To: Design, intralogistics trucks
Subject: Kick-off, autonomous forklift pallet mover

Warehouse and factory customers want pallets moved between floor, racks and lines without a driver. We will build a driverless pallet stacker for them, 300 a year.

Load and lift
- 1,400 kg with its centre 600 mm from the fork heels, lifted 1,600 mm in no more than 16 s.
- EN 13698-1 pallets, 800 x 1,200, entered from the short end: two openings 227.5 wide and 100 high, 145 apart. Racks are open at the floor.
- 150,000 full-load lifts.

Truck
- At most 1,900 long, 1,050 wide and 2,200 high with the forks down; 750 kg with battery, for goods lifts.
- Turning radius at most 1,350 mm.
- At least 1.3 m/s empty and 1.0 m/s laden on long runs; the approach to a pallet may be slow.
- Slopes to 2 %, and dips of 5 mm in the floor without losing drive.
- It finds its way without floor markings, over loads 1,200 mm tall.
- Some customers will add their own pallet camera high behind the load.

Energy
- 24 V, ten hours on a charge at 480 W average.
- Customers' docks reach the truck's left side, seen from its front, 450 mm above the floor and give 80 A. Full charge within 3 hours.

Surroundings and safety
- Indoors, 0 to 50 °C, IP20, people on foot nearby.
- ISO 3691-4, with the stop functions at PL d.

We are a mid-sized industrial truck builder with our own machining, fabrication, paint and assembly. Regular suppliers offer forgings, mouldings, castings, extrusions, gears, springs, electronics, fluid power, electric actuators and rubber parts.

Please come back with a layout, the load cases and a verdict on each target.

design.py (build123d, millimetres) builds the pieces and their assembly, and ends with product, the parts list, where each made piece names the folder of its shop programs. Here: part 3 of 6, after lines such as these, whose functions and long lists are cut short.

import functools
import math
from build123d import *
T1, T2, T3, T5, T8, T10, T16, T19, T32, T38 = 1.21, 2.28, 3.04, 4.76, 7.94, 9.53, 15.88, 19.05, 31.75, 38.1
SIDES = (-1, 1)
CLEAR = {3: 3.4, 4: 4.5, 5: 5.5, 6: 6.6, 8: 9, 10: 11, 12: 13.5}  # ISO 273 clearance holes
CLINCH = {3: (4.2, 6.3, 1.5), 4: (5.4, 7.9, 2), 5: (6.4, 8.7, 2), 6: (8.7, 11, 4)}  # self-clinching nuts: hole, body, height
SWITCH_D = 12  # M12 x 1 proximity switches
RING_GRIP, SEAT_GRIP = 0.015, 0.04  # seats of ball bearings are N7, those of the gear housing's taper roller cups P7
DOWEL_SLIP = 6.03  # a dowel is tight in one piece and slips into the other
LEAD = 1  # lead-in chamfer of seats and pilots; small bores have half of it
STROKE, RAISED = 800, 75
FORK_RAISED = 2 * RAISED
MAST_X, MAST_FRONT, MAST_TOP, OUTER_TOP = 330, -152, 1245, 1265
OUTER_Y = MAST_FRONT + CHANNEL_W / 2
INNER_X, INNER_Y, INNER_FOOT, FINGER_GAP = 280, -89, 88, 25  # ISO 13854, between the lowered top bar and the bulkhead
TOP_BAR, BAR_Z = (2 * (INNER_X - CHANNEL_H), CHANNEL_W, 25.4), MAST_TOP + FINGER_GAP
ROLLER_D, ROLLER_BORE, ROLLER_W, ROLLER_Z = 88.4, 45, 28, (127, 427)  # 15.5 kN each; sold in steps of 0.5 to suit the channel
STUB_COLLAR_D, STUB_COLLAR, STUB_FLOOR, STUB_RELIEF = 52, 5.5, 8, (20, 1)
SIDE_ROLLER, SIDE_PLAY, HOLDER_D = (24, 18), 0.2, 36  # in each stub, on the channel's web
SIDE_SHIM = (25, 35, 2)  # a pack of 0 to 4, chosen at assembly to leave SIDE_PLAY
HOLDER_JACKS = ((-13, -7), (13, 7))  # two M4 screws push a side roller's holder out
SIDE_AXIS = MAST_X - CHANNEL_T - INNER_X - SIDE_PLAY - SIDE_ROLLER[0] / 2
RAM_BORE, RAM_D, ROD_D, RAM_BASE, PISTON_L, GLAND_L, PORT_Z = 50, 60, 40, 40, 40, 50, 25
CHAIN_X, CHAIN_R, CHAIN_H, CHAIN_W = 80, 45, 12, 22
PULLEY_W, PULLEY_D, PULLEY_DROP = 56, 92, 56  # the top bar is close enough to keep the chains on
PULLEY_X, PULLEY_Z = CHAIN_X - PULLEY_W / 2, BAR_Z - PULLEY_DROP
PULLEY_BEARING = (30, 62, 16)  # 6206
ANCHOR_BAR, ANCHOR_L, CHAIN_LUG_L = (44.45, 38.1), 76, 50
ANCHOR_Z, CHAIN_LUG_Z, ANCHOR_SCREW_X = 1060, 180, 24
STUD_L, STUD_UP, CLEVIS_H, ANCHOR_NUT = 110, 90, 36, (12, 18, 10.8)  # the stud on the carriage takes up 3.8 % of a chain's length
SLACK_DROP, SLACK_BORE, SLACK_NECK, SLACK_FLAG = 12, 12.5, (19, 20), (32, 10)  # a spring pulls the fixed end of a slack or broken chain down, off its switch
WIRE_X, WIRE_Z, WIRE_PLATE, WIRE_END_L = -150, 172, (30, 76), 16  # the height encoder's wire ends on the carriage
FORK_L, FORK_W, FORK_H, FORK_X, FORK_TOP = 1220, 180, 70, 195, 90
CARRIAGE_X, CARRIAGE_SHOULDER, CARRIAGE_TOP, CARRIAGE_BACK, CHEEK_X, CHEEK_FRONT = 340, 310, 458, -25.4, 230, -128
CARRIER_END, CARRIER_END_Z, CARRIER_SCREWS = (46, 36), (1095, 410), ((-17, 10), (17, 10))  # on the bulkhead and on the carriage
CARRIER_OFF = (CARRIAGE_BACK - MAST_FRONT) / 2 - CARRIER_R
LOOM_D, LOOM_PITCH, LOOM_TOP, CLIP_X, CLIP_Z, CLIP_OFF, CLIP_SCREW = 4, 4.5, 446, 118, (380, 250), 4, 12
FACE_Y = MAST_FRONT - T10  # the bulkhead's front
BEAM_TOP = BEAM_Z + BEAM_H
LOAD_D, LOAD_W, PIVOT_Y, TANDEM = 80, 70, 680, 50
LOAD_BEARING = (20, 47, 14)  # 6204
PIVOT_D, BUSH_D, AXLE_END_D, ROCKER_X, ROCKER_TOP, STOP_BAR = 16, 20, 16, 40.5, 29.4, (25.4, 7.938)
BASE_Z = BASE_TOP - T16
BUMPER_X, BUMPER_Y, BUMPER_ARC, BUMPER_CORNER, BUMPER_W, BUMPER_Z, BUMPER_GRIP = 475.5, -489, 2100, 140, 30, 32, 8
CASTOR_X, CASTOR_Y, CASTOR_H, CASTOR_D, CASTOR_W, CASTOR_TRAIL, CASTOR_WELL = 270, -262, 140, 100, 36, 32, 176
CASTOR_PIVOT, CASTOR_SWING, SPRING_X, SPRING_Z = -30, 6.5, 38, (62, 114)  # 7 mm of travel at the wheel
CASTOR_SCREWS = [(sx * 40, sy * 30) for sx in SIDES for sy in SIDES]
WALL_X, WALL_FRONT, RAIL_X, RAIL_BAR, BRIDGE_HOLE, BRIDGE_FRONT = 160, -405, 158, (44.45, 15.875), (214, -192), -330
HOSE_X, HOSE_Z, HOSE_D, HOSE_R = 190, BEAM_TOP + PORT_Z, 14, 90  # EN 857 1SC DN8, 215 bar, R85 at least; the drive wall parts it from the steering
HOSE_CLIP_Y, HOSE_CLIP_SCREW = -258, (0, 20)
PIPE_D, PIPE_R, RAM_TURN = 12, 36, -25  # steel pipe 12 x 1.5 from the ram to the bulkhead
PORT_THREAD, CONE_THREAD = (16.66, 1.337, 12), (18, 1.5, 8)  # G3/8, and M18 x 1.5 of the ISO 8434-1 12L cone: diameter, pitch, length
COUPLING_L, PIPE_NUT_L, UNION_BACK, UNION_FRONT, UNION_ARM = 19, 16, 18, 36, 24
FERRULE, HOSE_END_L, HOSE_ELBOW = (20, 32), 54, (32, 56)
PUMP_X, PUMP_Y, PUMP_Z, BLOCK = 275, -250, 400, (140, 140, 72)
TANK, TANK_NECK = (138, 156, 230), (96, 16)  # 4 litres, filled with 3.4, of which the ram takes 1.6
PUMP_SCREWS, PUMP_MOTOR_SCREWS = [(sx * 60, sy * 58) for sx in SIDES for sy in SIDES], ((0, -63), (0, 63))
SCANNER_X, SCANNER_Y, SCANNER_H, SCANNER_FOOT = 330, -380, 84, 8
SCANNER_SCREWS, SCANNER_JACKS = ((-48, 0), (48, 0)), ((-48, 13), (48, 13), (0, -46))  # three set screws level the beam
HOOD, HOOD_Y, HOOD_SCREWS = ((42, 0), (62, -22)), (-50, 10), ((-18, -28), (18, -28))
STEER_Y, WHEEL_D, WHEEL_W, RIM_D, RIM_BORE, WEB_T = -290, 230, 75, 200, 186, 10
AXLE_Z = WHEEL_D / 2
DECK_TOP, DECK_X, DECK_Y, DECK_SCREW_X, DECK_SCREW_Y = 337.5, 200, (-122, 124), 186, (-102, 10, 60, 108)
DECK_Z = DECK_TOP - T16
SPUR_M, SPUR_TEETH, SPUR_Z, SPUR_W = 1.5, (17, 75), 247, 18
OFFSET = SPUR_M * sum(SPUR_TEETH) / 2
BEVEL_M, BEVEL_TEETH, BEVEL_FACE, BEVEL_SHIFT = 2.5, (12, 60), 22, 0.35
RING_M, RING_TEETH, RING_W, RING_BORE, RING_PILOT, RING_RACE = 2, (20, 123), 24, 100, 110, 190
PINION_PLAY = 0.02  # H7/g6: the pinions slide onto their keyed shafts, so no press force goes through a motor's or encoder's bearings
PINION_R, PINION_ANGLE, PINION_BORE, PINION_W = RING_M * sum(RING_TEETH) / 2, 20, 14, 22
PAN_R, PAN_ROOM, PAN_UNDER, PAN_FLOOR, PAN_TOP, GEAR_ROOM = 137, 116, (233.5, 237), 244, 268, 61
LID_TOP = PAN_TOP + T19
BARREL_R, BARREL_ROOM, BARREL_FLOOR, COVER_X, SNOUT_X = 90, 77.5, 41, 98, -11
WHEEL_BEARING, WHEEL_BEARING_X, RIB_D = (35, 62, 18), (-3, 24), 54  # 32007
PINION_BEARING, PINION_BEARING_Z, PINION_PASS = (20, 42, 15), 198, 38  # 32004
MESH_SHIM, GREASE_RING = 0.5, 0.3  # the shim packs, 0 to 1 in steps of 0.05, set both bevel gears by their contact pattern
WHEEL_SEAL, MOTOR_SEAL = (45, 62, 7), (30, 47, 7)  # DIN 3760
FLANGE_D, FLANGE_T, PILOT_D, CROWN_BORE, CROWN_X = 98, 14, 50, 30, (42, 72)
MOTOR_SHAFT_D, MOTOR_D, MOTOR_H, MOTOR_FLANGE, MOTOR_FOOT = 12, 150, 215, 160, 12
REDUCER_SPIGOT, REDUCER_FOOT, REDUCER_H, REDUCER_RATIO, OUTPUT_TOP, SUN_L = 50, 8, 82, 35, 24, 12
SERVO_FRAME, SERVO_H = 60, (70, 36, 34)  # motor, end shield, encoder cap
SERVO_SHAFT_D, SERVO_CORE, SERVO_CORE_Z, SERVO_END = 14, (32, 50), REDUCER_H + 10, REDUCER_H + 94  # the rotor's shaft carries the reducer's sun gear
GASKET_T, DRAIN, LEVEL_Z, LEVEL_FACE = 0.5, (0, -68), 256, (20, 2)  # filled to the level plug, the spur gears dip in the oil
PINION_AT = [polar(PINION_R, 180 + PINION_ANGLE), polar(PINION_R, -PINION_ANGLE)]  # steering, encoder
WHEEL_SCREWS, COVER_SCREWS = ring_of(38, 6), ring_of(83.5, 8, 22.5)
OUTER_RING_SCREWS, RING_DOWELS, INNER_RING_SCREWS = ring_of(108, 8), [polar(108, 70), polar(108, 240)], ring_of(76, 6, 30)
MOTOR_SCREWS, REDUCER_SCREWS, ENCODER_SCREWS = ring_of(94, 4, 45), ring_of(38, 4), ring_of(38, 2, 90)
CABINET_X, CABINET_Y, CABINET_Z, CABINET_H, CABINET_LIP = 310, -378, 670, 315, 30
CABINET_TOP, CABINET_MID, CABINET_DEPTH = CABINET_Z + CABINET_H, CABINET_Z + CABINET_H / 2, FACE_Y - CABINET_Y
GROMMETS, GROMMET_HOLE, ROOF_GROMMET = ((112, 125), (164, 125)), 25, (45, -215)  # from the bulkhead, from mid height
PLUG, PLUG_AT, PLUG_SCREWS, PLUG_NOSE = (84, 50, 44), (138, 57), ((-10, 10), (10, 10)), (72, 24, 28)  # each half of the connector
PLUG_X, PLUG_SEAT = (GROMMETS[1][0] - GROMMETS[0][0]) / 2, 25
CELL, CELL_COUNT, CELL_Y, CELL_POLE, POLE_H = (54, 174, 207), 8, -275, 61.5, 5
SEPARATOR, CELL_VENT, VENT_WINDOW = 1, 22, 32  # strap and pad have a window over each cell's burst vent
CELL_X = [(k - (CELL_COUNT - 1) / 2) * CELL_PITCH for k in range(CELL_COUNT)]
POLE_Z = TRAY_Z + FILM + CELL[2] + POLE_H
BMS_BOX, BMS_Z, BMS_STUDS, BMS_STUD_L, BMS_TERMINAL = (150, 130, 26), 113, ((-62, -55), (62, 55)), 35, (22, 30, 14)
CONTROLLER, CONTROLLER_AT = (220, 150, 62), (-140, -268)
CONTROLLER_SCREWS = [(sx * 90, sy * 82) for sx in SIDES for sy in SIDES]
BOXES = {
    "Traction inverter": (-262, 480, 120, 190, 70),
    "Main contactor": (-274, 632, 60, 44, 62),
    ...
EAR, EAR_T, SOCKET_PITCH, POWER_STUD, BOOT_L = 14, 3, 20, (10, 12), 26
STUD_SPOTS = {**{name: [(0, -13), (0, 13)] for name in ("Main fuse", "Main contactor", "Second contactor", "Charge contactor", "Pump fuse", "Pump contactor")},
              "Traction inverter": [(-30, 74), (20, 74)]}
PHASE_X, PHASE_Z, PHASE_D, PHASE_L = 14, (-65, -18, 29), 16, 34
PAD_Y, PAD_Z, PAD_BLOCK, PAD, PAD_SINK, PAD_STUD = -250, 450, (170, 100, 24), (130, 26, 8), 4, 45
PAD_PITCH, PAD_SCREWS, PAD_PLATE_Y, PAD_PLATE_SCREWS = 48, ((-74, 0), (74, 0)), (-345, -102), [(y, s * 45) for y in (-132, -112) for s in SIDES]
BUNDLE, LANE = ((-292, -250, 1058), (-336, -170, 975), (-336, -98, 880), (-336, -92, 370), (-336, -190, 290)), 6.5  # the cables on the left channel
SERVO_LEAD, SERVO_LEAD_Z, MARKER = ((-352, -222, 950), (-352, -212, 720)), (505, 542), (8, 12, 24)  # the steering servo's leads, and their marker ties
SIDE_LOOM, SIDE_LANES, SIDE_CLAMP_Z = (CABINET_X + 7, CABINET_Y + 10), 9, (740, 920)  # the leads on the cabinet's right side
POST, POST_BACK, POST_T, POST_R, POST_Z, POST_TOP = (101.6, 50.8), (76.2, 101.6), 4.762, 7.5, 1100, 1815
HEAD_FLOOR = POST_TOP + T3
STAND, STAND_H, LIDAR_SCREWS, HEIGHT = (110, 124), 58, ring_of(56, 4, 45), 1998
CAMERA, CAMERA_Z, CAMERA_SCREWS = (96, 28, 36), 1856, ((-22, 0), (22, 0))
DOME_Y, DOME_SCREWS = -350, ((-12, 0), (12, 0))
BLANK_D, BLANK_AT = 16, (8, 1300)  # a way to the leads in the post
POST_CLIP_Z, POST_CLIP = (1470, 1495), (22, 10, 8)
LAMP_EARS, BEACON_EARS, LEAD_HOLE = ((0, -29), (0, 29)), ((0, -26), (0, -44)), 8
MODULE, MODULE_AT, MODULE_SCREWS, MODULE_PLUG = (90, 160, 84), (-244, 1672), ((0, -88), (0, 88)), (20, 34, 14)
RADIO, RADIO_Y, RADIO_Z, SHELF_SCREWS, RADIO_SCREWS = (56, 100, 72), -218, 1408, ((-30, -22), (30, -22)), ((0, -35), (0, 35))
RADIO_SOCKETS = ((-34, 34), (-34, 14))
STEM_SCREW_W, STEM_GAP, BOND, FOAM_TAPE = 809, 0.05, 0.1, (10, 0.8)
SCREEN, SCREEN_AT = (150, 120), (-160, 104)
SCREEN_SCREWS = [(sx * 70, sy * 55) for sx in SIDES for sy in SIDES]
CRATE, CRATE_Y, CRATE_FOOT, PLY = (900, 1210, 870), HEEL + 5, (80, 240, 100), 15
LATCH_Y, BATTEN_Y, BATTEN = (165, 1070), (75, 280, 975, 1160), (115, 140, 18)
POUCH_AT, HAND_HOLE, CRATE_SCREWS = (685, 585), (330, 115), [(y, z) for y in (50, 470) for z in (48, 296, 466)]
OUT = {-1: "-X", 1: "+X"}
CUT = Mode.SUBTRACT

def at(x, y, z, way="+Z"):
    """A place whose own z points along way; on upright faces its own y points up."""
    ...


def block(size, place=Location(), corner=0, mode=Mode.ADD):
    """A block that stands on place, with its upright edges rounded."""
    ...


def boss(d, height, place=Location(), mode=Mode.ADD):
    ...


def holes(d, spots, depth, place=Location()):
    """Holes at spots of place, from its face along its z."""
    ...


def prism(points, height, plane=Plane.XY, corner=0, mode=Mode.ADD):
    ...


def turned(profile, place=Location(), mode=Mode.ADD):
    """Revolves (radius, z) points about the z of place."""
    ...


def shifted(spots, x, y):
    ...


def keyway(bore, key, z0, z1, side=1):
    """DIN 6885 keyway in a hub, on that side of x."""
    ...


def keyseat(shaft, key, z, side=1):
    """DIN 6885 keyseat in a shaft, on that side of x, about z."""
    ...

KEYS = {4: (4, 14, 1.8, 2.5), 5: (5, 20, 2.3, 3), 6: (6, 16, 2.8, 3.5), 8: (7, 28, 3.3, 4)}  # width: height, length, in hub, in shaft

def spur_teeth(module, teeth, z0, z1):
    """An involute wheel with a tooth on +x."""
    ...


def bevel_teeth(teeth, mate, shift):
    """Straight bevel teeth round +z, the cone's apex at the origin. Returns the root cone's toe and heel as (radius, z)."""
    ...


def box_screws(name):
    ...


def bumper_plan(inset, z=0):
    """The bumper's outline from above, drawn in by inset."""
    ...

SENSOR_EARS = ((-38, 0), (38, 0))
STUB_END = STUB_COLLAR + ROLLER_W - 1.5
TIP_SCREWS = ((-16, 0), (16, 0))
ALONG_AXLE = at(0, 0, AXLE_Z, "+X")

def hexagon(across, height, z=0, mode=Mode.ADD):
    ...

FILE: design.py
def make_lock_nut(d):
    across, nut, high = {4: (7, 3.2, 5), 5: (8, 4.7, 6.2)}[d]
    with BuildPart() as part:
        hexagon(across, nut)
        boss(across - 0.5, high)
        boss(d, high, mode=CUT)
    return part.part


def make_clinch_nut(d):
    shank, body, high = CLINCH[d]
    with BuildPart() as part:
        turned([(d / 2, -0.9), (shank / 2, -0.9), (shank / 2, 0), (body / 2, 0), (body / 2, high), (d / 2, high)])
    return part.part


def make_dowel(length):
    with BuildPart() as part:
        turned([(0, 0), (2.4, 0), (3, 0.6), (3, length - 0.6), (2.4, length), (0, length)])
    return part.part


def make_key(width):
    """DIN 6885 A; its underside is x = 0."""
    with BuildPart() as part:
        with BuildSketch(Plane.YZ):
            SlotOverall(KEYS[width][1], width, rotation=90)
        extrude(amount=KEYS[width][0])
    return part.part


def make_e_clip():
    with BuildPart() as part:
        boss(23, 1.3)
        boss(12, 1.3, mode=CUT)
        prism([(0, -5), (12, -5), (12, 5), (0, 5)], 1.3, mode=CUT)
    return part.part


def make_bearing(bore, d, width, taper=0):
    """Inner and outer ring. A taper roller's cone is wider toward +z."""
    split_r = bore / 2 + 0.16 * (d - bore) + abs(taper)
    with BuildPart() as inner:
        turned([(bore / 2, 0), (split_r - taper, 0), (split_r + taper, width), (bore / 2, width)])
    with BuildPart() as outer:
        turned([(split_r - taper + 0.05, 0.3), (d / 2 - 3, 0.3), (d / 2 - 3, 0), (d / 2, 0), (d / 2, width), (d / 2 - 3, width), (d / 2 - 3, width - 0.3), (split_r + taper + 0.05, width - 0.3)])
    return inner.part, outer.part


def make_lip_seal(bore, d, width):
    with BuildPart() as part:
        turned([(bore / 2, 1), (bore / 2 + 2, 1), (bore / 2 + 2, width - 2), (d / 2 - 2, width - 2), (d / 2 - 2, 0), (d / 2, 0), (d / 2, width), (bore / 2, width)])
    return part.part


def make_load_wheel():
    half, seat, deep = LOAD_W / 2, (LOAD_BEARING[1] - RING_GRIP) / 2, LOAD_BEARING[2]
    with BuildPart() as part:
        turned([(seat, -half), (LOAD_D / 2 - 2, -half), (LOAD_D / 2, 2 - half), (LOAD_D / 2, half - 2), (LOAD_D / 2 - 2, half), (seat, half),
                (seat, half - deep), (seat - 3, half - deep), (seat - 3, deep - half), (seat, deep - half)])
    return part.part


def make_tyre():
    half, r = WHEEL_W / 2, WHEEL_D / 2
    with BuildPart() as part:
        turned([(RIM_D / 2, -half), (r - 3, -half), (r, 3 - half), (r, half - 3), (r - 3, half), (RIM_D / 2, half)])
    return part.part


CASTOR_PLATE = 10


CASTOR_SPRINGS = [(s * SPRING_X, CASTOR_TRAIL) for s in SIDES]


def make_castor():
    """Plate, fork and swing arm, about the swivel axis on the floor, and the wheel, about its own axis. Two springs hold the arm down on its stop;
    they give way before the castors can lift the drive wheel off the floor."""
    under, r, inner, peg = CASTOR_H - CASTOR_PLATE, CASTOR_D / 2, CASTOR_W / 2 + 2, -4
    across = lambda y, long: at(-long / 2, y, r, "+X")
    kingpin = lambda gap: [(0, under - 1), (12 + gap, under - 1), (12 + gap, under + 5 - gap), (17 + gap, under + 5 - gap), (17 + gap, under + 8 + gap), (0, under + 8 + gap)]
    with BuildPart() as plate:
        block((104, 84, CASTOR_PLATE), Pos(0, 0, under), 10)
        turned(kingpin(0.05), mode=CUT)
        holes(8, CASTOR_SCREWS, CASTOR_PLATE, Pos(0, 0, under))
    with BuildPart() as fork:
        boss(76, under - 0.05 - SPRING_Z[1], Pos(0, 0, SPRING_Z[1]))
        turned(kingpin(0))
        block((2 * SPRING_X + 26, 28, 10), Pos(0, CASTOR_TRAIL, SPRING_Z[1]), 6)
        boss(10, 2 * inner + 28, across(CASTOR_PIVOT, 2 * inner + 28))
        for s, spot in zip(SIDES, CASTOR_SPRINGS):
            prism([(-22, under - 10), (CASTOR_PIVOT - 14, r + 10), (CASTOR_PIVOT - 14, r - 14), (8, r - 14), (8, under - 10)], 5, Plane.YZ.offset(s * (inner + 7.7) - 2.5), 4)
            boss(8, 6, at(s * inner, peg, r, OUT[s]))
            boss(15, 6, Pos(*spot, SPRING_Z[1] - 6))
    with BuildPart() as arm:
        drop = (peg - CASTOR_PIVOT) * math.sin(math.radians(CASTOR_SWING))
        for s, spot in zip(SIDES, CASTOR_SPRINGS):
            block((CASTOR_TRAIL - CASTOR_PIVOT + 28, 28, 5), at(s * inner, (CASTOR_TRAIL + CASTOR_PIVOT) / 2, r, OUT[s]), 12)
            block((9.2, 8 + drop, 5), at(s * inner, peg, r - drop / 2, OUT[s]), mode=CUT)  # the fork's peg stops it both ways
            block((28, 26, 6), Pos(*spot, SPRING_Z[0] - 6), 4)
            boss(15, 6, Pos(*spot, SPRING_Z[0]))
        boss(15, 2 * inner + 16, across(CASTOR_TRAIL, 2 * inner + 16))
        boss(10.1, 2 * inner + 10, across(CASTOR_PIVOT, 2 * inner + 10), CUT)
    with BuildPart() as wheel:
        boss(CASTOR_D, CASTOR_W, Pos(0, 0, -CASTOR_W / 2))
        chamfer(wheel.edges().filter_by(GeomType.CIRCLE), 3)
        boss(15.1, CASTOR_W, Pos(0, 0, -CASTOR_W / 2), CUT)
    return plate.part, fork.part, arm.part, wheel.part


def make_side_roller():
    """The holder, in the stub's frame, and its roller, about its own axis."""
    (d, wide), r, foot = SIDE_ROLLER, HOLDER_D / 2 + 0.02, STUB_FLOOR + SIDE_SHIM[2]
    with BuildPart() as holder:
        turned([(0, foot), (r - LEAD, foot), (r, foot + LEAD), (r, STUB_END), (0, STUB_END)])
        block((wide + 0.4, d + 0.6, d), Pos(0, 0, SIDE_AXIS - d / 2 - 0.3), mode=CUT)
        boss(8, wide + 2, at(-wide / 2 - 1, 0, SIDE_AXIS, "+X"))
        holes(4, HOLDER_JACKS, STUB_END)
    with BuildPart() as roller:
        turned([(4.03, -wide / 2), (d / 2 - 0.5, -wide / 2), (d / 2, 0.5 - wide / 2), (d / 2, wide / 2 - 0.5), (d / 2 - 0.5, wide / 2), (4.03, wide / 2)])
    return holder.part, roller.part


def make_grease_ring():
    """Keeps the grease in the upper pinion bearing, which lies above the oil."""
    bore, rim, t = PINION_BEARING[0] / 2 + 0.05, PINION_BEARING[1] / 2 - 0.5, GREASE_RING
    with BuildPart() as part:
        turned([(bore, 0), (15.5, 0), (16.5, -1), (rim, -1), (rim, t - 0.05), (rim - t, t - 0.05), (rim - t, t - 1), (16.6, t - 1), (15.6, t), (bore, t)])
    return part.part


def make_set_screw(d, length):
    """Its top is z = 0."""
    with BuildPart() as part:
        turned([(0, -length), (d / 2 - 0.6, -length), (d / 2, 0.6 - length), (d / 2, 0), (0, 0)])
        hexagon(d / 2, 3, -3, CUT)
    return part.part


def make_bumper():
    """A rubber switch edge, slotted for the base plate's rim."""
    with BuildPart() as part:
        extrude(bumper_plan(0, BUMPER_Z), amount=BUMPER_W)
        fillet([e for e in part.edges() if e.center().Y < FACE_Y - 1 and e.bounding_box().size.Z < 1], 12)
        extrude(bumper_plan(BUMPER_W, BUMPER_Z), amount=BUMPER_W, mode=CUT)
        extrude(bumper_plan(BUMPER_W - BUMPER_GRIP - BOND, BASE_Z - BOND), amount=T16 + 2 * BOND, mode=CUT)
    return part.part


def make_bevel_pinion():
    """With its shaft; the cone's apex is the origin."""
    seat, collar, end = PINION_BEARING[0] / 2 + 0.01, PINION_BEARING_Z - MESH_SHIM - AXLE_Z, PAN_TOP + PINION_BEARING[2] - AXLE_Z
    with BuildPart() as part:
        toe, heel = bevel_teeth(*BEVEL_TEETH, BEVEL_SHIFT)
        turned([(0, toe[1]), toe, heel, (13.5, heel[1] + 1), (13.5, collar), (seat, collar), (seat, end - 1), (seat - 1, end), (0, end)])
        keyseat(PINION_BEARING[0], 6, SPUR_KEY_Z - AXLE_Z)
    return part.part


SPUR_KEY_Z = (SPUR_Z + PAN_TOP) / 2


def make_crown_wheel():
    near, far, bore = OFFSET - CROWN_X[1], OFFSET - CROWN_X[0] - MESH_SHIM, CROWN_BORE / 2
    with BuildPart() as part:
        toe, heel = bevel_teeth(*BEVEL_TEETH[::-1], -BEVEL_SHIFT)
        turned([(bore, near), (24, near), (24, toe[1] + 2), (toe[0] - 1, toe[1] + 2), toe, heel, (heel[0] - 1, far - 2), (23, far - 2), (23, far), (bore, far)])
        for s in SIDES:
            keyway(CROWN_BORE, 8, near, far, s)
    return part.part


RING_SPAN = DECK_Z - LID_TOP

def make_slewing_ring():
    """Inner ring and toothed outer ring, on the lid's top. The inner ring's spigot centres it in the bore that takes the motor's."""
    pilot, top = RING_PILOT / 2 - 0.02, RING_SPAN + 5
    race = lambda gap: [(RING_RACE / 2 + gap, 8 - gap), (RING_RACE / 2 + 5 + gap, 13), (RING_RACE / 2 + gap, 18 + gap)]
    with BuildPart() as inner:
        turned([(RING_BORE / 2, 4), (RING_RACE / 2, 4), *race(0), (RING_RACE / 2, RING_SPAN), (pilot, RING_SPAN), (pilot, top - LEAD), (pilot - LEAD, top), (RING_BORE / 2, top)])
        holes(8, INNER_RING_SCREWS, 22, Pos(0, 0, RING_SPAN - 22))
    with BuildPart() as outer:
        spur_teeth(RING_M, RING_TEETH[1], 0, RING_W)
        turned([(0, 0), (RING_RACE / 2 + 0.05, 0), *race(0.05), (RING_RACE / 2 + 0.05, RING_W), (0, RING_W)], mode=CUT)
        holes(CLEAR[8], OUTER_RING_SCREWS, RING_W)
        holes(DOWEL_SLIP, RING_DOWELS[:1], 12)
        toward = Vector(RING_DOWELS[1]) - Vector(RING_DOWELS[0])
        with BuildSketch():  # the second dowel only clocks the ring
            with Locations(RING_DOWELS[1]):
                SlotOverall(8, DOWEL_SLIP, rotation=math.degrees(math.atan2(toward.Y, toward.X)))
        extrude(amount=12, mode=CUT)
    return inner.part, outer.part


MOTOR_KEY_Z, MOTOR_TIP = SPUR_Z + (SPUR_W + 1) / 2, SPUR_Z + 0.5 - DECK_TOP


def make_traction_motor():
    """Stator, rotor, brake and encoder; the flange's face is z = 0."""
    r, shoulder, tip, pilot = MOTOR_SEAL[0] / 2, SPUR_Z + SPUR_W + 1 - DECK_TOP, MOTOR_TIP, RING_PILOT / 2 - 0.03
    seat = (MOTOR_SHAFT_D - PINION_PLAY) / 2
    core = lambda gap: [(r + gap, 40 - 5 * gap), (40 + 5 * gap, 40 - 5 * gap), (40 + 5 * gap, 170 + 5 * gap), (r + gap, 170 + 5 * gap), (r + gap, MOTOR_H - 8 + gap), (0, MOTOR_H - 8 + gap)]
    with BuildPart() as stator:
        block((MOTOR_FLANGE, MOTOR_FLANGE, MOTOR_FOOT), corner=12)
        turned([(0, -10), (pilot - LEAD, -10), (pilot, LEAD - 10), (pilot, 0), (MOTOR_D / 2, 0), (MOTOR_D / 2, MOTOR_H - 6), (MOTOR_D / 2 - 6, MOTOR_H), (0, MOTOR_H)])
        for z in range(30, 190, 20):  # cooling grooves
            turned([(MOTOR_D / 2 - 4, z), (MOTOR_D / 2, z), (MOTOR_D / 2, z + 8), (MOTOR_D / 2 - 4, z + 8)], mode=CUT)
        block((44, 84, 48), at(-55, 32, 150, "-X"), 6)  # terminal box
        turned([(0, -10), (r + 0.05, -10), *core(0.05)], mode=CUT)
        holes(CLEAR[8], MOTOR_SCREWS, MOTOR_FOOT)
    with BuildPart() as rotor:
        turned([(0, tip), (seat - 0.5, tip), (seat, tip + 0.5), (seat, shoulder), (r - 1, shoulder), (r, shoulder + 2), *core(0)])
        keyseat(MOTOR_SHAFT_D, 4, MOTOR_KEY_Z - DECK_TOP)
        boss(4, 10, Pos(0, 0, tip), CUT)  # DIN 332 D
    with BuildPart() as brake:
        turned([(0, 0), (63, 0), (63, 10), (58, 10), (58, 16), (63, 16), (63, 48), (60, 51), (0, 51)], Pos(0, 0, MOTOR_H))
    with BuildPart() as encoder:
        turned([(0, 0), (30, 0), (30, 24), (27, 27), (0, 27)], Pos(0, 0, MOTOR_H + 51))
    return stator.part, rotor.part, brake.part, encoder.part


PINION_Z = LID_TOP + 4
PINION_KEY_Z, PINION_TIP = PINION_Z + PINION_W / 2 + 0.3, PINION_Z + 0.5 - DECK_TOP


def pinion_shaft(gap=0):
    """The outline of the steering reducer's and the encoder's shaft; the flange's face is z = 0."""
    r, tip, top = (PINION_BORE - PINION_PLAY) / 2 + gap, PINION_TIP, PINION_Z + PINION_W - DECK_TOP
    return [(0, tip), (r - 0.5, tip), (r, tip + 0.5), (r, top), (10 + gap, top), (10 + gap, -gap), (14 + gap, -gap), (14 + gap, OUTPUT_TOP + gap), (0, OUTPUT_TOP + gap)]


def make_pinion_shaft():
    with BuildPart() as part:
        turned(pinion_shaft())
        keyseat(PINION_BORE, 5, PINION_KEY_Z - DECK_TOP)
        boss(5, 12.5, Pos(0, 0, PINION_TIP), CUT)  # DIN 332 D
    return part.part


def flanged_case(d, height, screws):
    spigot = REDUCER_SPIGOT / 2 - 0.02
    with BuildPart() as part:
        turned([(0, -12), (spigot - 1, -12), (spigot, -11), (spigot, 0), (45, 0), (45, REDUCER_FOOT), (d / 2, REDUCER_FOOT), (d / 2, height - 2), (d / 2 - 2, height), (0, height)])
        turned(pinion_shaft(0.05), mode=CUT)
        holes(CLEAR[5], screws, REDUCER_FOOT)
    return part.part


def servo_rotor(gap=0):
    """The outline of the steering servo's rotor, down into the reducer's planet carrier; the flange's face is z = 0."""
    shaft, core, foot = SERVO_SHAFT_D / 2 + gap, SERVO_CORE[0] / 2 + 10 * gap, OUTPUT_TOP - SUN_L + 0.5 - gap
    low, high = SERVO_CORE_Z - 10 * gap, SERVO_CORE_Z + SERVO_CORE[1] + 10 * gap
    return [(0, foot), (shaft, foot), (shaft, low), (core, low), (core, high), (shaft, high), (shaft, SERVO_END + gap), (0, SERVO_END + gap)]


def make_steering_reducer():
    with BuildPart() as part:
        add(flanged_case(62, REDUCER_H, REDUCER_SCREWS))
        boss(SERVO_SHAFT_D + 0.1, REDUCER_H, mode=CUT)
    return part.part


def make_steering_output():
    with BuildPart() as part:
        add(make_pinion_shaft())
        boss(SERVO_SHAFT_D + 1, SUN_L, Pos(0, 0, OUTPUT_TOP - SUN_L), CUT)
    return part.part


def make_steering_rotor():
    with BuildPart() as part:
        turned(servo_rotor())
    return part.part


def make_steering_servo():
    """Motor, end shield and encoder cap, above the reducer."""
    parts = []
    for k, high in enumerate(SERVO_H):
        with BuildPart() as part:
            block((SERVO_FRAME, SERVO_FRAME, high), Pos(0, 0, REDUCER_H + sum(SERVO_H[:k])), 12)  # 60 mm servo frame
            turned(servo_rotor(0.05), mode=CUT)
        parts.append(part.part)
    return parts


RAM_L = RAM_BASE + PISTON_L + STROKE + GLAND_L
RAM_PORT, VALVE_PORT, PORT_DEPTH = at(RAM_D / 2 + 16, 0, PORT_Z, "+X"), at(-30, -BLOCK[1] / 2, 30, "-Y"), 15


def make_ram():
    """Barrel and rod, as they stand with the mast down."""
    with BuildPart() as barrel:
        turned([(0, 0), (RAM_D / 2, 0), (RAM_D / 2, RAM_L - 60), (RAM_D / 2 + 4, RAM_L - 56), (RAM_D / 2 + 4, RAM_L - 4), (RAM_D / 2, RAM_L), (ROD_D / 2 + 0.05, RAM_L),
                (ROD_D / 2 + 0.05, RAM_L - GLAND_L), (RAM_BORE / 2, RAM_L - GLAND_L), (RAM_BORE / 2, RAM_BASE), (0, RAM_BASE)])
        boss(26, 20, at(RAM_D / 2 - 4, 0, PORT_Z, "+X"))  # G3/8 port with hose-break valve
        boss(8, RAM_D / 2 + 2, at(14, 0, PORT_Z, "+X"), CUT)
        boss(PORT_THREAD[0], PORT_DEPTH, RAM_PORT * Rot(180, 0, 0), CUT)
        boss(8, RAM_BASE - PORT_Z, Pos(18, 0, PORT_Z), CUT)
        boss(12, 24, mode=CUT)
    top = BAR_Z - BEAM_TOP
    with BuildPart() as rod:
        turned([(0, RAM_BASE), (RAM_BORE / 2 - 0.05, RAM_BASE), (RAM_BORE / 2 - 0.05, RAM_BASE + PISTON_L), (ROD_D / 2, RAM_BASE + PISTON_L), (ROD_D / 2, top), (0, top)])
        boss(12, 26, Pos(0, 0, top - 26), CUT)
    return barrel.part, rod.part


def make_power_unit():
    """Valve block, tank, motor and lowering valve; the block's underside is z = 0."""
    valve = at(20, -BLOCK[1] / 2, 34, "-Y")
    with BuildPart() as valve_block:
        block(BLOCK, corner=4)
        holes(CLEAR[8], PUMP_SCREWS, BLOCK[2])
        boss(PORT_THREAD[0], PORT_DEPTH, VALVE_PORT * Rot(180, 0, 0), CUT)  # G3/8 port
        boss(24, 14, at(-BLOCK[0] / 2, 25, 40, "-X"))  # relief valve
        boss(24, 12, at(BLOCK[0] / 2, -25, 52, "+X"))  # filler and breather
        boss(TANK_NECK[0] - 5.9, 14, Pos(0, 0, -14))  # the tank's spigot
        holes(6, PUMP_MOTOR_SCREWS, 14, Pos(0, 0, BLOCK[2] - 14))
        boss(20, 24, valve * Pos(0, 0, -24), CUT)
    with BuildPart() as tank:
        for wall, mode in ((0, Mode.ADD), (3, CUT)):
            block((TANK[0] - 2 * wall, TANK[1] - 2 * wall, TANK[2] - TANK_NECK[1] - 2 * wall), Pos(0, 0, wall - TANK[2]), 20 - wall, mode)
            boss(TANK_NECK[0] - 2 * wall, TANK_NECK[1] + wall, Pos(0, 0, -TANK_NECK[1] - wall), mode)
    with BuildPart() as motor:
        turned([(0, 0), (56, 0), (56, 34), (54.5, 34), (54.5, 37), (56, 37), (56, 150), (57, 150), (57, 170), (52, 175), (0, 175)], Pos(0, 0, BLOCK[2]))
        block((30, BLOCK[1], 8), Pos(0, 0, BLOCK[2]), 6)
        holes(CLEAR[6], PUMP_MOTOR_SCREWS, 8, Pos(0, 0, BLOCK[2]))
    with BuildPart() as coil:
        boss(40, 46, valve)
        boss(20, 20, valve * Pos(0, 0, -20))  # M20 x 1.5 cartridge
        block((26, 24, 16), Pos(20, -BLOCK[1] / 2 - 26, 50))
    return valve_block.part, tank.part, motor.part, coil.part


def make_port_coupling():
    """Screws into a port, whose face is z = 0."""
    with BuildPart() as part:
        boss(PORT_THREAD[0], PORT_THREAD[2], Rot(180, 0, 0))
        hexagon(22, 8)
        boss(CONE_THREAD[0], COUPLING_L)
        boss(8, PORT_THREAD[2] + COUPLING_L, Pos(0, 0, -PORT_THREAD[2]), CUT)
    return part.part


def cap_nut(bore):
    """On a cone's thread, whose tip is z = 0."""
    hexagon(22, PIPE_NUT_L, -CONE_THREAD[2])
    boss(CONE_THREAD[0], CONE_THREAD[2], Rot(180, 0, 0), CUT)
    boss(bore, PIPE_NUT_L - CONE_THREAD[2], mode=CUT)


def make_pipe_nut():
    with BuildPart() as part:
        cap_nut(PIPE_D)
    return part.part


def make_bulkhead_elbow():
    """Its collar bears on the bulkhead's back, z = 0, and its arm points to the ram."""
    corner, arm = Pos(0, 0, -UNION_BACK), at(0, 0, -UNION_BACK, "-X")
    with BuildPart() as part:
        block((19, 19, UNION_BACK + 10), Rot(180, 0, 0), 2)
        boss(24, 4, Rot(180, 0, 0))
        boss(CONE_THREAD[0], UNION_FRONT)
        boss(CONE_THREAD[0], UNION_ARM, arm)
        boss(9, UNION_BACK + UNION_FRONT + 5, corner * Pos(0, 0, -5), CUT)
        boss(8, UNION_ARM, arm, CUT)
    return part.part


def make_hose_end():
    with BuildPart() as part:
        boss(13, HOSE_END_L)
        boss(*FERRULE, Pos(0, 0, HOSE_END_L - FERRULE[1]))
        boss(7, HOSE_END_L, mode=CUT)
        cap_nut(7)
    return part.part


def make_hose_elbow():
    """The hose leaves it toward -y."""
    out, drop = HOSE_ELBOW
    with BuildPart() as part:
        with BuildLine(Plane.YZ) as neck:
            FilletPolyline((0, 0), (0, out), (-drop, out), radius=17)
        boss(*FERRULE, at(0, -drop, out, "+Y"))
        for d, mode in ((11, Mode.ADD), (7, CUT)):
            with BuildSketch() as section:
                Circle(d / 2)
            sweep(section.sketch, neck.wire(), mode=mode)
        cap_nut(7)
    return part.part


def make_hose_clip():
    """Stands on the drive wall, z = 0. The hose snaps into it."""
    high, wide = HOSE_X - WALL_X - T10, 16
    eye = at(-wide / 2, 0, high, "+X")
    with BuildPart() as part:
        block((wide, 38, 6), Pos(0, HOSE_CLIP_SCREW[1] / 2))
        block((wide, 16, high))
        boss(HOSE_D + 6, wide, eye)
        boss(HOSE_D, wide, eye, CUT)
        block((wide, HOSE_D - 3, HOSE_D), Pos(0, 0, high), mode=CUT)
        holes(CLEAR[6], [HOSE_CLIP_SCREW], 6)
    return part.part


def make_chain_anchor():
    """Its stud passes a block whose underside is z = 0."""
    with BuildPart() as part:
        boss(12, STUD_L, Pos(0, 0, STUD_UP - STUD_L))
        block((CHAIN_W, CHAIN_H + 4, CLEVIS_H), Pos(0, 0, STUD_UP), 2)
        for x in (-5, 5):  # takes the chain's leaves
            block((4, CHAIN_H + 4, 16), Pos(x, 0, STUD_UP + CLEVIS_H - 16), mode=CUT)
        boss(5, 26, at(-13, 0, STUD_UP + CLEVIS_H - 7, "+X"))
    return part.part


def eared_box(size, screws, d, corner=4):
    """A cased unit on a mounting plate that reaches to its screws."""
    reach = [max(size[k], 2 * max(abs(spot[k]) for spot in screws) + EAR) for k in (0, 1)]
    block((*reach, EAR_T), corner=4)
    block(size, corner=corner)
    holes(CLEAR[d], screws, EAR_T)


def make_box(name):
    x, z, w, h, deep = BOXES[name]
    with BuildPart() as part:
        eared_box((w, h, deep), shifted(box_screws(name), -x, -z), 5)
        for spot in STUD_SPOTS.get(name, ()):
            boss(*POWER_STUD, Pos(*spot, deep))
        if name == "Traction inverter":
            for v in PHASE_Z:
                boss(PHASE_D, PHASE_L, Pos(PHASE_X, v, deep))
            block((20, 60, 18), Pos(46, -40, deep), 3)  # signal plug
        elif name == "Sounder":
            for d in (48, 32, 16):
                turned([(d / 2 - 3, deep - 2), (d / 2, deep - 2), (d / 2, deep), (d / 2 - 3, deep)], mode=CUT)
        elif w > 100:
            for k in range(18 if name == "Safety relays" else 6):
                block((16, 14, 10), Pos(*socket_spot(k, h), deep), 2)
    return part.part


def socket_spot(k, high):
    """Six sockets lie along a box's lower edge; six more may lie along its upper one, and six between."""
    return (k % 6 - 2.5) * SOCKET_PITCH, (high / 2 - 14) * (-1, 1, 0)[k // 6]


def make_stud_boot():
    """Covers a power stud and its lugs; the leads that don't leave by its tip leave under its skirt."""
    with BuildPart() as part:
        turned([(0, 0), (11, 0), (11, POWER_STUD[1] + 2), (8, BOOT_L), (0, BOOT_L)])
        boss(POWER_STUD[0] - 0.4, BOOT_L, mode=CUT)
    return part.part


def make_radio():
    with BuildPart() as part:
        block(RADIO, corner=4)
        block((RADIO[0] - 12, RADIO[2] - 14, 3), at(0, -RADIO[1] / 2, RADIO[2] / 2, "+Y"), 2, CUT)
        holes(4, RADIO_SCREWS, 10)
        for spot in RADIO_SOCKETS:
            boss(16, 28, at(-RADIO[0] / 2, 0, 0, "-X") * Pos(*spot))
    return part.part


def make_blanking_plug():
    r = BLANK_D / 2
    with BuildPart() as part:
        turned([(0, 1.6), (r, 1.4), (r + 2, 0.6), (r + 2, 0), (r, 0), (r, -POST_T), (r + 0.4, -POST_T), (r - 0.6, -8), (r - 1.4, -8), (r - 1.4, 0), (0, 0)])
    return part.part


def make_terminal_boot():
    with BuildPart() as part:
        turned([(0, PHASE_L + 8), (10, PHASE_L + 8), (17, PHASE_L), (17, 0), (0, 0)])
        turned([(0, 0), (13, 0), (13, 22), (9, 44), (0, 44)], Pos(0, 0, PHASE_L - 12) * Rot(0, 0, 32) * Rot(0, -90, 0))
        boss(PHASE_D - 0.6, PHASE_L, mode=CUT)
    return part.part


def controller_port(way, k):
    """The mouth of an M12 socket on the controller's left, front or right."""
    return at(0, 0, 15, way) * Pos((k - 4) * 16, 0, CONTROLLER[way == "-Y"] / 2 + 6)


def make_controller():
    with BuildPart() as part:
        eared_box((*CONTROLLER[:2], 26), CONTROLLER_SCREWS, 5)
        for way in ("-X", "-Y", "+X"):
            for k in range(9):
                boss(12, 6, controller_port(way, k) * Pos(0, 0, -6))
        block((CONTROLLER[0] - 60, CONTROLLER[1] - 10, CONTROLLER[2] - 14), corner=4)
        for k in range(10):  # cooling fins
            block((CONTROLLER[0], 4, CONTROLLER[2]), Pos(0, (k - 4.5) * 15))
    return part.part


def make_height_encoder():
    with BuildPart() as part:
        eared_box((60, 60, 52), SENSOR_EARS, 5, 8)
        boss(14, 62)
    return part.part


def make_wire_end():
    """Swaged on the height encoder's wire; its shoulder is z = 0."""
    with BuildPart() as part:
        boss(5, WIRE_END_L + 9, Pos(0, 0, -WIRE_END_L))
        hexagon(8, 5, -5)
    return part.part


def make_cell():
    with BuildPart() as part:
        block(CELL, corner=3)
        for s in SIDES:
            boss(18, POLE_H, Pos(0, s * CELL_POLE, CELL[2]))
        holes(6, [(0, s * CELL_POLE) for s in SIDES], 10, Pos(0, 0, CELL[2] + POLE_H - 10))
        boss(CELL_VENT, 1, Pos(0, 0, CELL[2] - 1), CUT)
    return part.part


def make_block(size, corner=0):
    with BuildPart() as part:
        block(size, corner=corner)
    return part.part


def make_battery_management():
    with BuildPart() as part:
        block(BMS_BOX, corner=5)
        block(BMS_TERMINAL, Pos(-CELL_POLE, 0, BMS_BOX[2]), 3)
        holes(CLEAR[4], BMS_STUDS, BMS_BOX[2])
        holes(13, BMS_STUDS, 2, Pos(0, 0, BMS_BOX[2] - 2))
    return part.part


def make_clinch_stud(d, length):
    with BuildPart() as part:
        turned([(0, 0), (d / 2, 0), (d / 2, length - 0.5), (d / 2 - 0.5, length), (0, length)])
    return part.part


def make_grommet(wall):
    with BuildPart() as part:
        turned([(9, -2), (15, -2), (15, 0), (GROMMET_HOLE / 2, 0), (GROMMET_HOLE / 2, wall), (13.3, wall), (12, wall + 3), (9, wall + 3)])
    return part.part


def make_cable_tie():
    with BuildPart() as part:
        block((22, 20, 12), Pos(0, 0, -6), 4)
        block((20, 18, 12), Pos(0, 0, -6), 3, CUT)
    return part.part


def make_marker_tie():
    d, wide, long = MARKER
    with BuildPart() as part:
        boss(d + 2, 3, Pos(0, 0, long / 2 - 1.5))
        block((wide, long, 1.2), at(d / 2 + 0.2, 0, long / 2, "+X"), 2)
        boss(d, long, mode=CUT)
    return part.part


def make_carrier_end():
    """The energy chain hangs from its lower edge, and its clamp takes the pull off the three leads."""
    with BuildPart() as part:
        block((*CARRIER_END, EAR_T), corner=3)
        block((22, CARRIER_END[1], 2 * CARRIER_OFF))
        holes(LOOM_D, [(k * LOOM_PITCH, CARRIER_OFF) for k in (-1, 0, 1)], CARRIER_END[1], at(0, CARRIER_END[1] / 2, 0, "-Y"))
        holes(CLEAR[4], CARRIER_SCREWS, EAR_T)
    return part.part


def make_lead_clip():
    """Holds one lead or two."""
    with BuildPart() as part:
        block((24, 10, EAR_T), Pos(5, 0))
        block((14, 10, 2 * CLIP_OFF))
        holes(LOOM_D, [(s * LOOM_PITCH / 2, CLIP_OFF) for s in SIDES], 10, at(0, 5, 0, "-Y"))
        holes(CLEAR[4], [(CLIP_SCREW, 0)], EAR_T)
    return part.part


def make_post_clip():
    with BuildPart() as part:
        block(POST_CLIP, corner=3)
        holes(LOOM_D, [(0, POST_CLIP[2] / 2)], POST_CLIP[1], at(0, POST_CLIP[1] / 2, 0, "-Y"))
    return part.part


def make_loom_clamp():
    """Holds leads side by side."""
    wide, off = SIDE_LANES * LANE, SIDE_LOOM[0] - CABINET_X
    with BuildPart() as part:
        block((wide + 4, 16, off + 5), corner=2)
        block((wide, 16, 6), Pos(0, 0, off - 3), mode=CUT)
    return part.part


def make_battery_connector():
    """The half on the cabinet, and the truck's half, whose handle pulls it down and out: that isolates the battery."""
    wide, long, thick = PLUG
    nose = lambda gap, mode: block((PLUG_NOSE[0] + gap, PLUG_NOSE[1] + gap, PLUG_NOSE[2] + gap), Pos(0, (PLUG_NOSE[1] - long) / 2, (thick - PLUG_NOSE[2] - gap) / 2), mode=mode)
    with BuildPart() as socket:
        block(PLUG, corner=4)
        nose(0.1, CUT)
        holes(CLEAR[5], PLUG_SCREWS, thick)
        holes(10, PLUG_SCREWS, thick, Pos(0, 0, PLUG_SEAT))
    with BuildPart() as plug:
        block((wide, long, thick - 2), Pos(0, -long, 1), 4)
        nose(0, Mode.ADD)
        block((wide - 8, 12, 30), Pos(0, -long, thick - 1), 3)
        block((wide - 24, 12, 22), Pos(0, -long, thick - 1), mode=CUT)
        for s in SIDES:
            boss(20, 20, at(s * PLUG_X, -1.5 * long, thick / 2, "-Y"))
    return socket.part, plug.part


def make_charge_block():
    with BuildPart() as part:
        block(PAD_BLOCK, corner=6)
        block((PAD[0] - 16, 10, 2), Pos(0, 0, PAD_BLOCK[2]), 3)  # a rib parts the poles
        holes(CLEAR[5], PAD_SCREWS, PAD_BLOCK[2])
        for s in SIDES:
            block((PAD[0] + 0.2, PAD[1] + 0.2, PAD_SINK), Pos(0, s * PAD_PITCH / 2, PAD_BLOCK[2] - PAD_SINK), 8, CUT)
            holes(8.2, [(PAD_STUD, s * PAD_PITCH / 2)], PAD_BLOCK[2])
    return part.part


def make_charge_pad():
    """Its stud's nut bears on z = 0."""
    with BuildPart() as part:
        block(PAD, Pos(0, 0, PAD_BLOCK[2] - PAD_SINK), 8)
        boss(8, PAD_BLOCK[2] + 14, Pos(PAD_STUD, 0, -14))
    return part.part


def make_cable_lug():
    with BuildPart() as part:
        block((30, 16, T2), Pos(6), 4)
        boss(14, 18, at(14, 0, 7, "+X"))
        holes(CLEAR[6], [(0, 0)], T2)
    return part.part


def make_scanner():
    """Case, window and status lamp. It looks toward -y, its window low over the base plate."""
    with BuildPart() as case:
        block((78, 78, 20), corner=26)
        block((40, 14, 30), Pos(0, 32, 20), 4)
        block((78, 78, SCANNER_H - 50), Pos(0, 0, 50), 26)
        chamfer(case.edges().group_by(Axis.Z)[-1], 4)
        block((112, 30, SCANNER_FOOT), Pos(0, 5), 6)
        block((18, 52, SCANNER_FOOT), Pos(0, -26), 6)
        holes(CLEAR[6], SCANNER_SCREWS, SCANNER_FOOT)
        holes(5, SCANNER_JACKS, SCANNER_FOOT)
        holes(4, HOOD_SCREWS, 10, Pos(0, 0, SCANNER_H - 10))
    with BuildPart() as window:
        turned([(0, 20), (24, 20), (29, 50), (0, 50)], Pos(0, -6))
    with BuildPart() as lamp:
        block((20, 12, 1.5), at(0, -39, 60, "-Y"), 4)
    return case.part, window.part, lamp.part


def make_navigation_lidar():
    top = HEIGHT - HEAD_FLOOR - STAND_H
    with BuildPart() as part:
        block((100, 100, EAR_T), corner=8)
        turned([(0, 0), (41, 0), (41, top - 48), (33, top - 46), (33, top - 38), (39, top - 14), (41, top - 14), (41, top - 3), (38, top), (0, top)])
        holes(CLEAR[4], LIDAR_SCREWS, EAR_T)
    return part.part


def make_depth_camera():
    with BuildPart() as part:
        block(CAMERA, corner=12)
        holes(4, CAMERA_SCREWS, 10)
        holes(14, [(x, 0) for x in (-32, 0, 32)], 2, Pos(0, 0, CAMERA[2] - 2))
    return part.part


def make_dome():
    with BuildPart() as part:
        turned([(0, 0), (22, 0), (22, 16), (19, 26), (11, 33), (0, 36)])
        holes(4, DOME_SCREWS, 10)
    return part.part


def make_fork_lidar():
    with BuildPart() as part:
        eared_box((52, 52, 29), SENSOR_EARS, 5)
        turned([(0, 29), (24, 29), (20, 55), (0, 55)])
    return part.part


def make_post_lamp(d, high):
    """A base with two ears, and the lens on it."""
    with BuildPart() as base:
        eared_box((d, d, high), LAMP_EARS, 4, d / 2 - 1)
    with BuildPart() as lens:
        turned([(0, high), (d / 2 - 2, high), (d / 2 - 4, high + 8), (d / 4, high + 14), (0, high + 16)])
    return base.part, lens.part


def make_beacon():
    with BuildPart() as foot:
        block((30, 66, EAR_T), Pos(0, -18), 4)
        block((34, 30, 47), corner=4)
        holes(CLEAR[4], BEACON_EARS, EAR_T)
    with BuildPart() as lens:
        turned([(0, 15), (17, 15), (17, 158), (12, 164), (0, 164)], at(0, 0, 30, "+Y"))
    return foot.part, lens.part


def make_antenna():
    with BuildPart() as part:
        boss(6, 6, Pos(0, 0, -6))
        boss(14, 22)
        turned([(0, 0), (5.5, 0), (3.5, 146), (0, 148)], Pos(0, 0, 16) * Rot(-48, 0, 0))
    return part.part


def make_io_module():
    """Four slices, and the terminal blocks beside them."""
    w, h, deep = MODULE
    with BuildPart() as slices:
        eared_box((w, h, deep - 50), MODULE_SCREWS, 4, 2)
        for k in range(4):
            block((w / 4 - 1.5, h - 24, deep), Pos((k - 1.5) * w / 4), 2)
    with BuildPart() as terminals:
        block((4, h - 30, deep - 40), Pos(w / 2 + 2, 0, 4), 1)
        for v in (-54, -18, 18, 54):
            block((14, 22, deep - 14), Pos(w / 2 + 7, v, 4), 2)
    return slices.part, terminals.part


def make_tip_sensor():
    with BuildPart() as part:
        block((44, 32, 14), corner=3)
        holes(CLEAR[4], TIP_SCREWS, 14)
    return part.part


def make_proximity_switch(thread=34):
    with BuildPart() as part:
        turned([(0, 0), (5, 0), (SWITCH_D / 2, 1), (SWITCH_D / 2, thread), (4, thread), (4, thread + 6), (0, thread + 6)])
    return part.part


def make_cover_gasket():
    with BuildPart() as part:
        boss(2 * BARREL_R, GASKET_T)
        boss(2 * BARREL_ROOM, GASKET_T, mode=CUT)
        holes(CLEAR[6], COVER_SCREWS, GASKET_T)
    return part.part


def make_oil_plug():
    with BuildPart() as part:
        boss(10, 6, Pos(0, 0, -6))
        boss(14, 3)
        hexagon(5, 5, -2, CUT)
    return part.part


def panel_device(head, d=22):
    """A button or lamp that goes through a panel, whose face is z = 0."""
    with BuildPart() as part:
        turned([(0, -36), (d / 2 - 2, -36), (d / 2 - 2, -14), (d / 2, -14), (d / 2, 0), *head])
    return part.part


def make_stop_button():
    return panel_device([(14, 0), (14, 5), (10, 5), (10, 11), (20, 11), (20, 19), (15, 23), (0, 24)])


def make_push_button():
    return panel_device([(15, 0), (15, 6), (12, 8), (12, 6), (11, 6), (11, 9), (0, 10)])


def make_key_switch():
    with BuildPart() as part:
        add(panel_device([(15, 0), (15, 7), (12, 9), (0, 9)]))
        block((5, 22, 24), corner=2)
    return part.part


def make_blue_spot():
    return panel_device([(25, 0), (25, 3), (21, 5), (12, 9), (0, 10)], 40)


def make_screen():
    with BuildPart() as case:
        block((*SCREEN, 5), corner=5)
        block((SCREEN[0] - 20, SCREEN[1] - 20, 20), Pos(0, 0, -20), 3)
        holes(CLEAR[3], SCREEN_SCREWS, 5)
    with BuildPart() as glass:
        block((SCREEN[0] - 24, SCREEN[1] - 26, 1), Pos(0, 0, 5), 2)
    return case.part, glass.part


def make_crate():
    """Its underside is z = 0 and its near face y = 0."""
    w, l, h = CRATE
    with BuildPart() as part:
        block(CRATE, Pos(0, l / 2))
        block((w - 2 * PLY, l - 2 * PLY, h - 2 * PLY), Pos(0, l / 2, PLY), mode=CUT)
        block((*HAND_HOLE, PLY), at(PLY - w / 2, POUCH_AT[0], POUCH_AT[1] + 60, "-X"), 20, CUT)
        for s in SIDES:
            face = at(s * (w / 2 - 1), 0, 0, OUT[s])
            holes(10, [(s * y, z) for y, z in CRATE_SCREWS], 1, face)  # sunk screw heads
            block((2, h, 1), face * Pos(s * (l - PLY), h / 2), mode=CUT)  # the seams of the door and the lid
            block((l, 2, 1), face * Pos(s * l / 2, h - PLY), mode=CUT)
            block((2, h, 1), at(s * (w / 2 - PLY), 1, h / 2, "-Y"), mode=CUT)
            for y in (CRATE_FOOT[1] / 2, l - CRATE_FOOT[1] / 2):
                block(CRATE_FOOT, Pos(s * (w - CRATE_FOOT[0]) / 2, y, -CRATE_FOOT[2]))
            for y in BATTEN_Y:
                block(BATTEN, at(s * w / 2, y - CRATE_Y, h - BATTEN[1] / 2, OUT[s]))
            block((150, 85, BATTEN[2]), at(s * w / 2, l - 75, h - 275, OUT[s]))
    return part.part


def make_crate_latch():
    with BuildPart() as part:
        block((44, 120, 3), corner=4)
        block((28, 84, 15), Pos(0, -12), 5)
    return part.part


# ---------------------------------------------------------------- places
def meshed(teeth, mate, turn, toward):
    """How far a wheel of mate teeth is turned, that lies toward one of teeth, which is turned by turn."""
    return toward + 180 + ((toward - turn) * teeth / 360 % 1 - 0.5) * 360 / mate


def on(place, spots, z=0, under=False):
    """Screws at spots of a place, their heads at z: on top, or underneath."""
    return [place * Pos(*spot, z) * Rot(180 * under, 0, 0) for spot in spots]


FACE = at(0, FACE_Y, 0, "-Y")
MAST, CARRIAGE, DRIVE = Pos(0, 0, RAISED), Pos(0, 0, FORK_RAISED), Pos(0, STEER_Y)
DECK, AXLE = DRIVE * Pos(0, 0, DECK_TOP), DRIVE * ALONG_AXLE
PIVOTS = [at(s * FORK_X, PIVOT_Y, LOAD_D / 2, "+X") for s in SIDES]
LOAD_WHEELS = [pivot * Pos(s * TANDEM) for pivot in PIVOTS for s in SIDES]
LOAD_BEARINGS = [wheel * Pos(0, 0, z) for wheel in LOAD_WHEELS for z in (-LOAD_W / 2, LOAD_W / 2 - LOAD_BEARING[2])]
LOAD_SPACERS = [wheel * Rot(0, turn, 0) * Pos(0, 0, LOAD_W / 2) for wheel in LOAD_WHEELS for turn in (180, 0)]
ROCKER_PLATES = [pivot * Rot(0, turn, 0) * Pos(0, 0, -ROCKER_X - T10) for pivot in PIVOTS for turn in (0, 180)]
CASTORS = [Pos(s * CASTOR_X, CASTOR_Y) for s in SIDES]
STUBS = ([MAST * at(s * INNER_X, OUTER_Y, z, OUT[s]) for s in SIDES for z in ROLLER_Z]
         + [CARRIAGE * at(s * CHEEK_X, INNER_Y, z, OUT[s]) for s in SIDES for z in ROLLER_Z])
SIDE_ROLLERS = [stub * at(0, 0, SIDE_AXIS, "+X") for stub in STUBS]
PULLEY_AXES = [MAST * at(0, INNER_Y, PULLEY_Z, OUT[s]) for s in SIDES]

PULLEY_BEARINGS = [axis * Pos(0, 0, PULLEY_X + z) for axis in PULLEY_AXES for z in (0, PULLEY_W - PULLEY_BEARING[2])]
PULLEY_BUSHES = [axis * Pos(0, 0, CHAIN_X) * Rot(turn, 0, 0) * Pos(0, 0, -PULLEY_W / 2) for axis in PULLEY_AXES for turn in (0, 180)]
ANCHOR_SEATS = [Pos(s * CHAIN_X, INNER_Y - CHAIN_R, ANCHOR_Z) for s in SIDES]
CHAIN_ANCHORS = [seat * Pos(0, 0, ANCHOR_BAR[1] + SLACK_DROP - STUD_UP) for seat in ANCHOR_SEATS] + [CARRIAGE * Pos(s * CHAIN_X, INNER_Y + CHAIN_R, CHAIN_LUG_Z) for s in SIDES]
ANCHOR_NUTS = ([seat * Pos(0, 0, -SLACK_NECK[1] - SLACK_FLAG[1] - k * ANCHOR_NUT[2]) for seat in ANCHOR_SEATS for k in (1, 2)]
               + [anchor * Pos(0, 0, z) for anchor in CHAIN_ANCHORS[2:] for z in (-ANCHOR_NUT[2], ANCHOR_BAR[1])])
RAM = Pos(0, INNER_Y, BEAM_TOP)
BARREL, UNION, HOSE_CLIP = RAM * Rot(0, 0, RAM_TURN), at(HOSE_X, MAST_FRONT, HOSE_Z, "-Y"), at(WALL_X + T10, HOSE_CLIP_Y, HOSE_Z, "+X")
BEVEL_TURN = 180 / BEVEL_TEETH[0]
PINION_SHAFT = DRIVE * Pos(OFFSET) * Rot(0, 0, BEVEL_TURN)
ROTOR = DRIVE * Rot(0, 0, meshed(*SPUR_TEETH[::-1], BEVEL_TURN, 180))
PINIONS = [DRIVE * Pos(x, y) * Rot(0, 0, meshed(*RING_TEETH[::-1], 0, math.degrees(math.atan2(y, x)))) for x, y in PINION_AT]
REDUCER, ENCODER = (DECK * Pos(*spot) for spot in PINION_AT)
WHEEL_BEARINGS = [AXLE * Pos(0, 0, WHEEL_BEARING_X[0] + WHEEL_BEARING[2]) * Rot(180, 0, 0), AXLE * Pos(0, 0, WHEEL_BEARING_X[1])]
PINION_BEARINGS = [DRIVE * Pos(OFFSET, 0, PINION_BEARING_Z), DRIVE * Pos(OFFSET, 0, PAN_TOP + PINION_BEARING[2]) * Rot(180, 0, 0)]
PUMP = Pos(PUMP_X, PUMP_Y, PUMP_Z + T10)
PORTS = [BARREL * RAM_PORT, PUMP * VALVE_PORT]
PIPE_ENDS = [PORTS[0] * Pos(0, 0, COUPLING_L), UNION * at(-UNION_ARM, 0, -UNION_BACK, "-X")]
HOSE_LEAN = math.degrees(math.atan2(PORTS[1].position.X - HOSE_X, PORTS[1].position.Z - HOSE_Z))  # the hose bends in one plane
HOSE_ENDS = [UNION * Pos(0, 0, UNION_FRONT), PORTS[1] * Pos(0, 0, COUPLING_L) * Rot(0, 0, -HOSE_LEAN)]
CABINET_SIDES = [Pos(s * CABINET_X, FACE_Y, CABINET_MID) * Rot(0, 90 + 90 * s, 0) for s in SIDES]
DOOR, CONNECTOR = at(0, CABINET_Y, CABINET_MID, "-Y"), CABINET_SIDES[0] * at(0, 0, 0, "-X") * Pos(*PLUG_AT)
BUSBARS = [Pos((a + b) / 2, CELL_Y + CELL_POLE * (-1) ** k, POLE_Z) for k, (a, b) in enumerate(zip(CELL_X, CELL_X[1:]))]
LUGS = [Pos(s * CELL_X[-1], CELL_Y - CELL_POLE, POLE_Z) * Rot(0, 0, 90 - 90 * s) for s in SIDES]
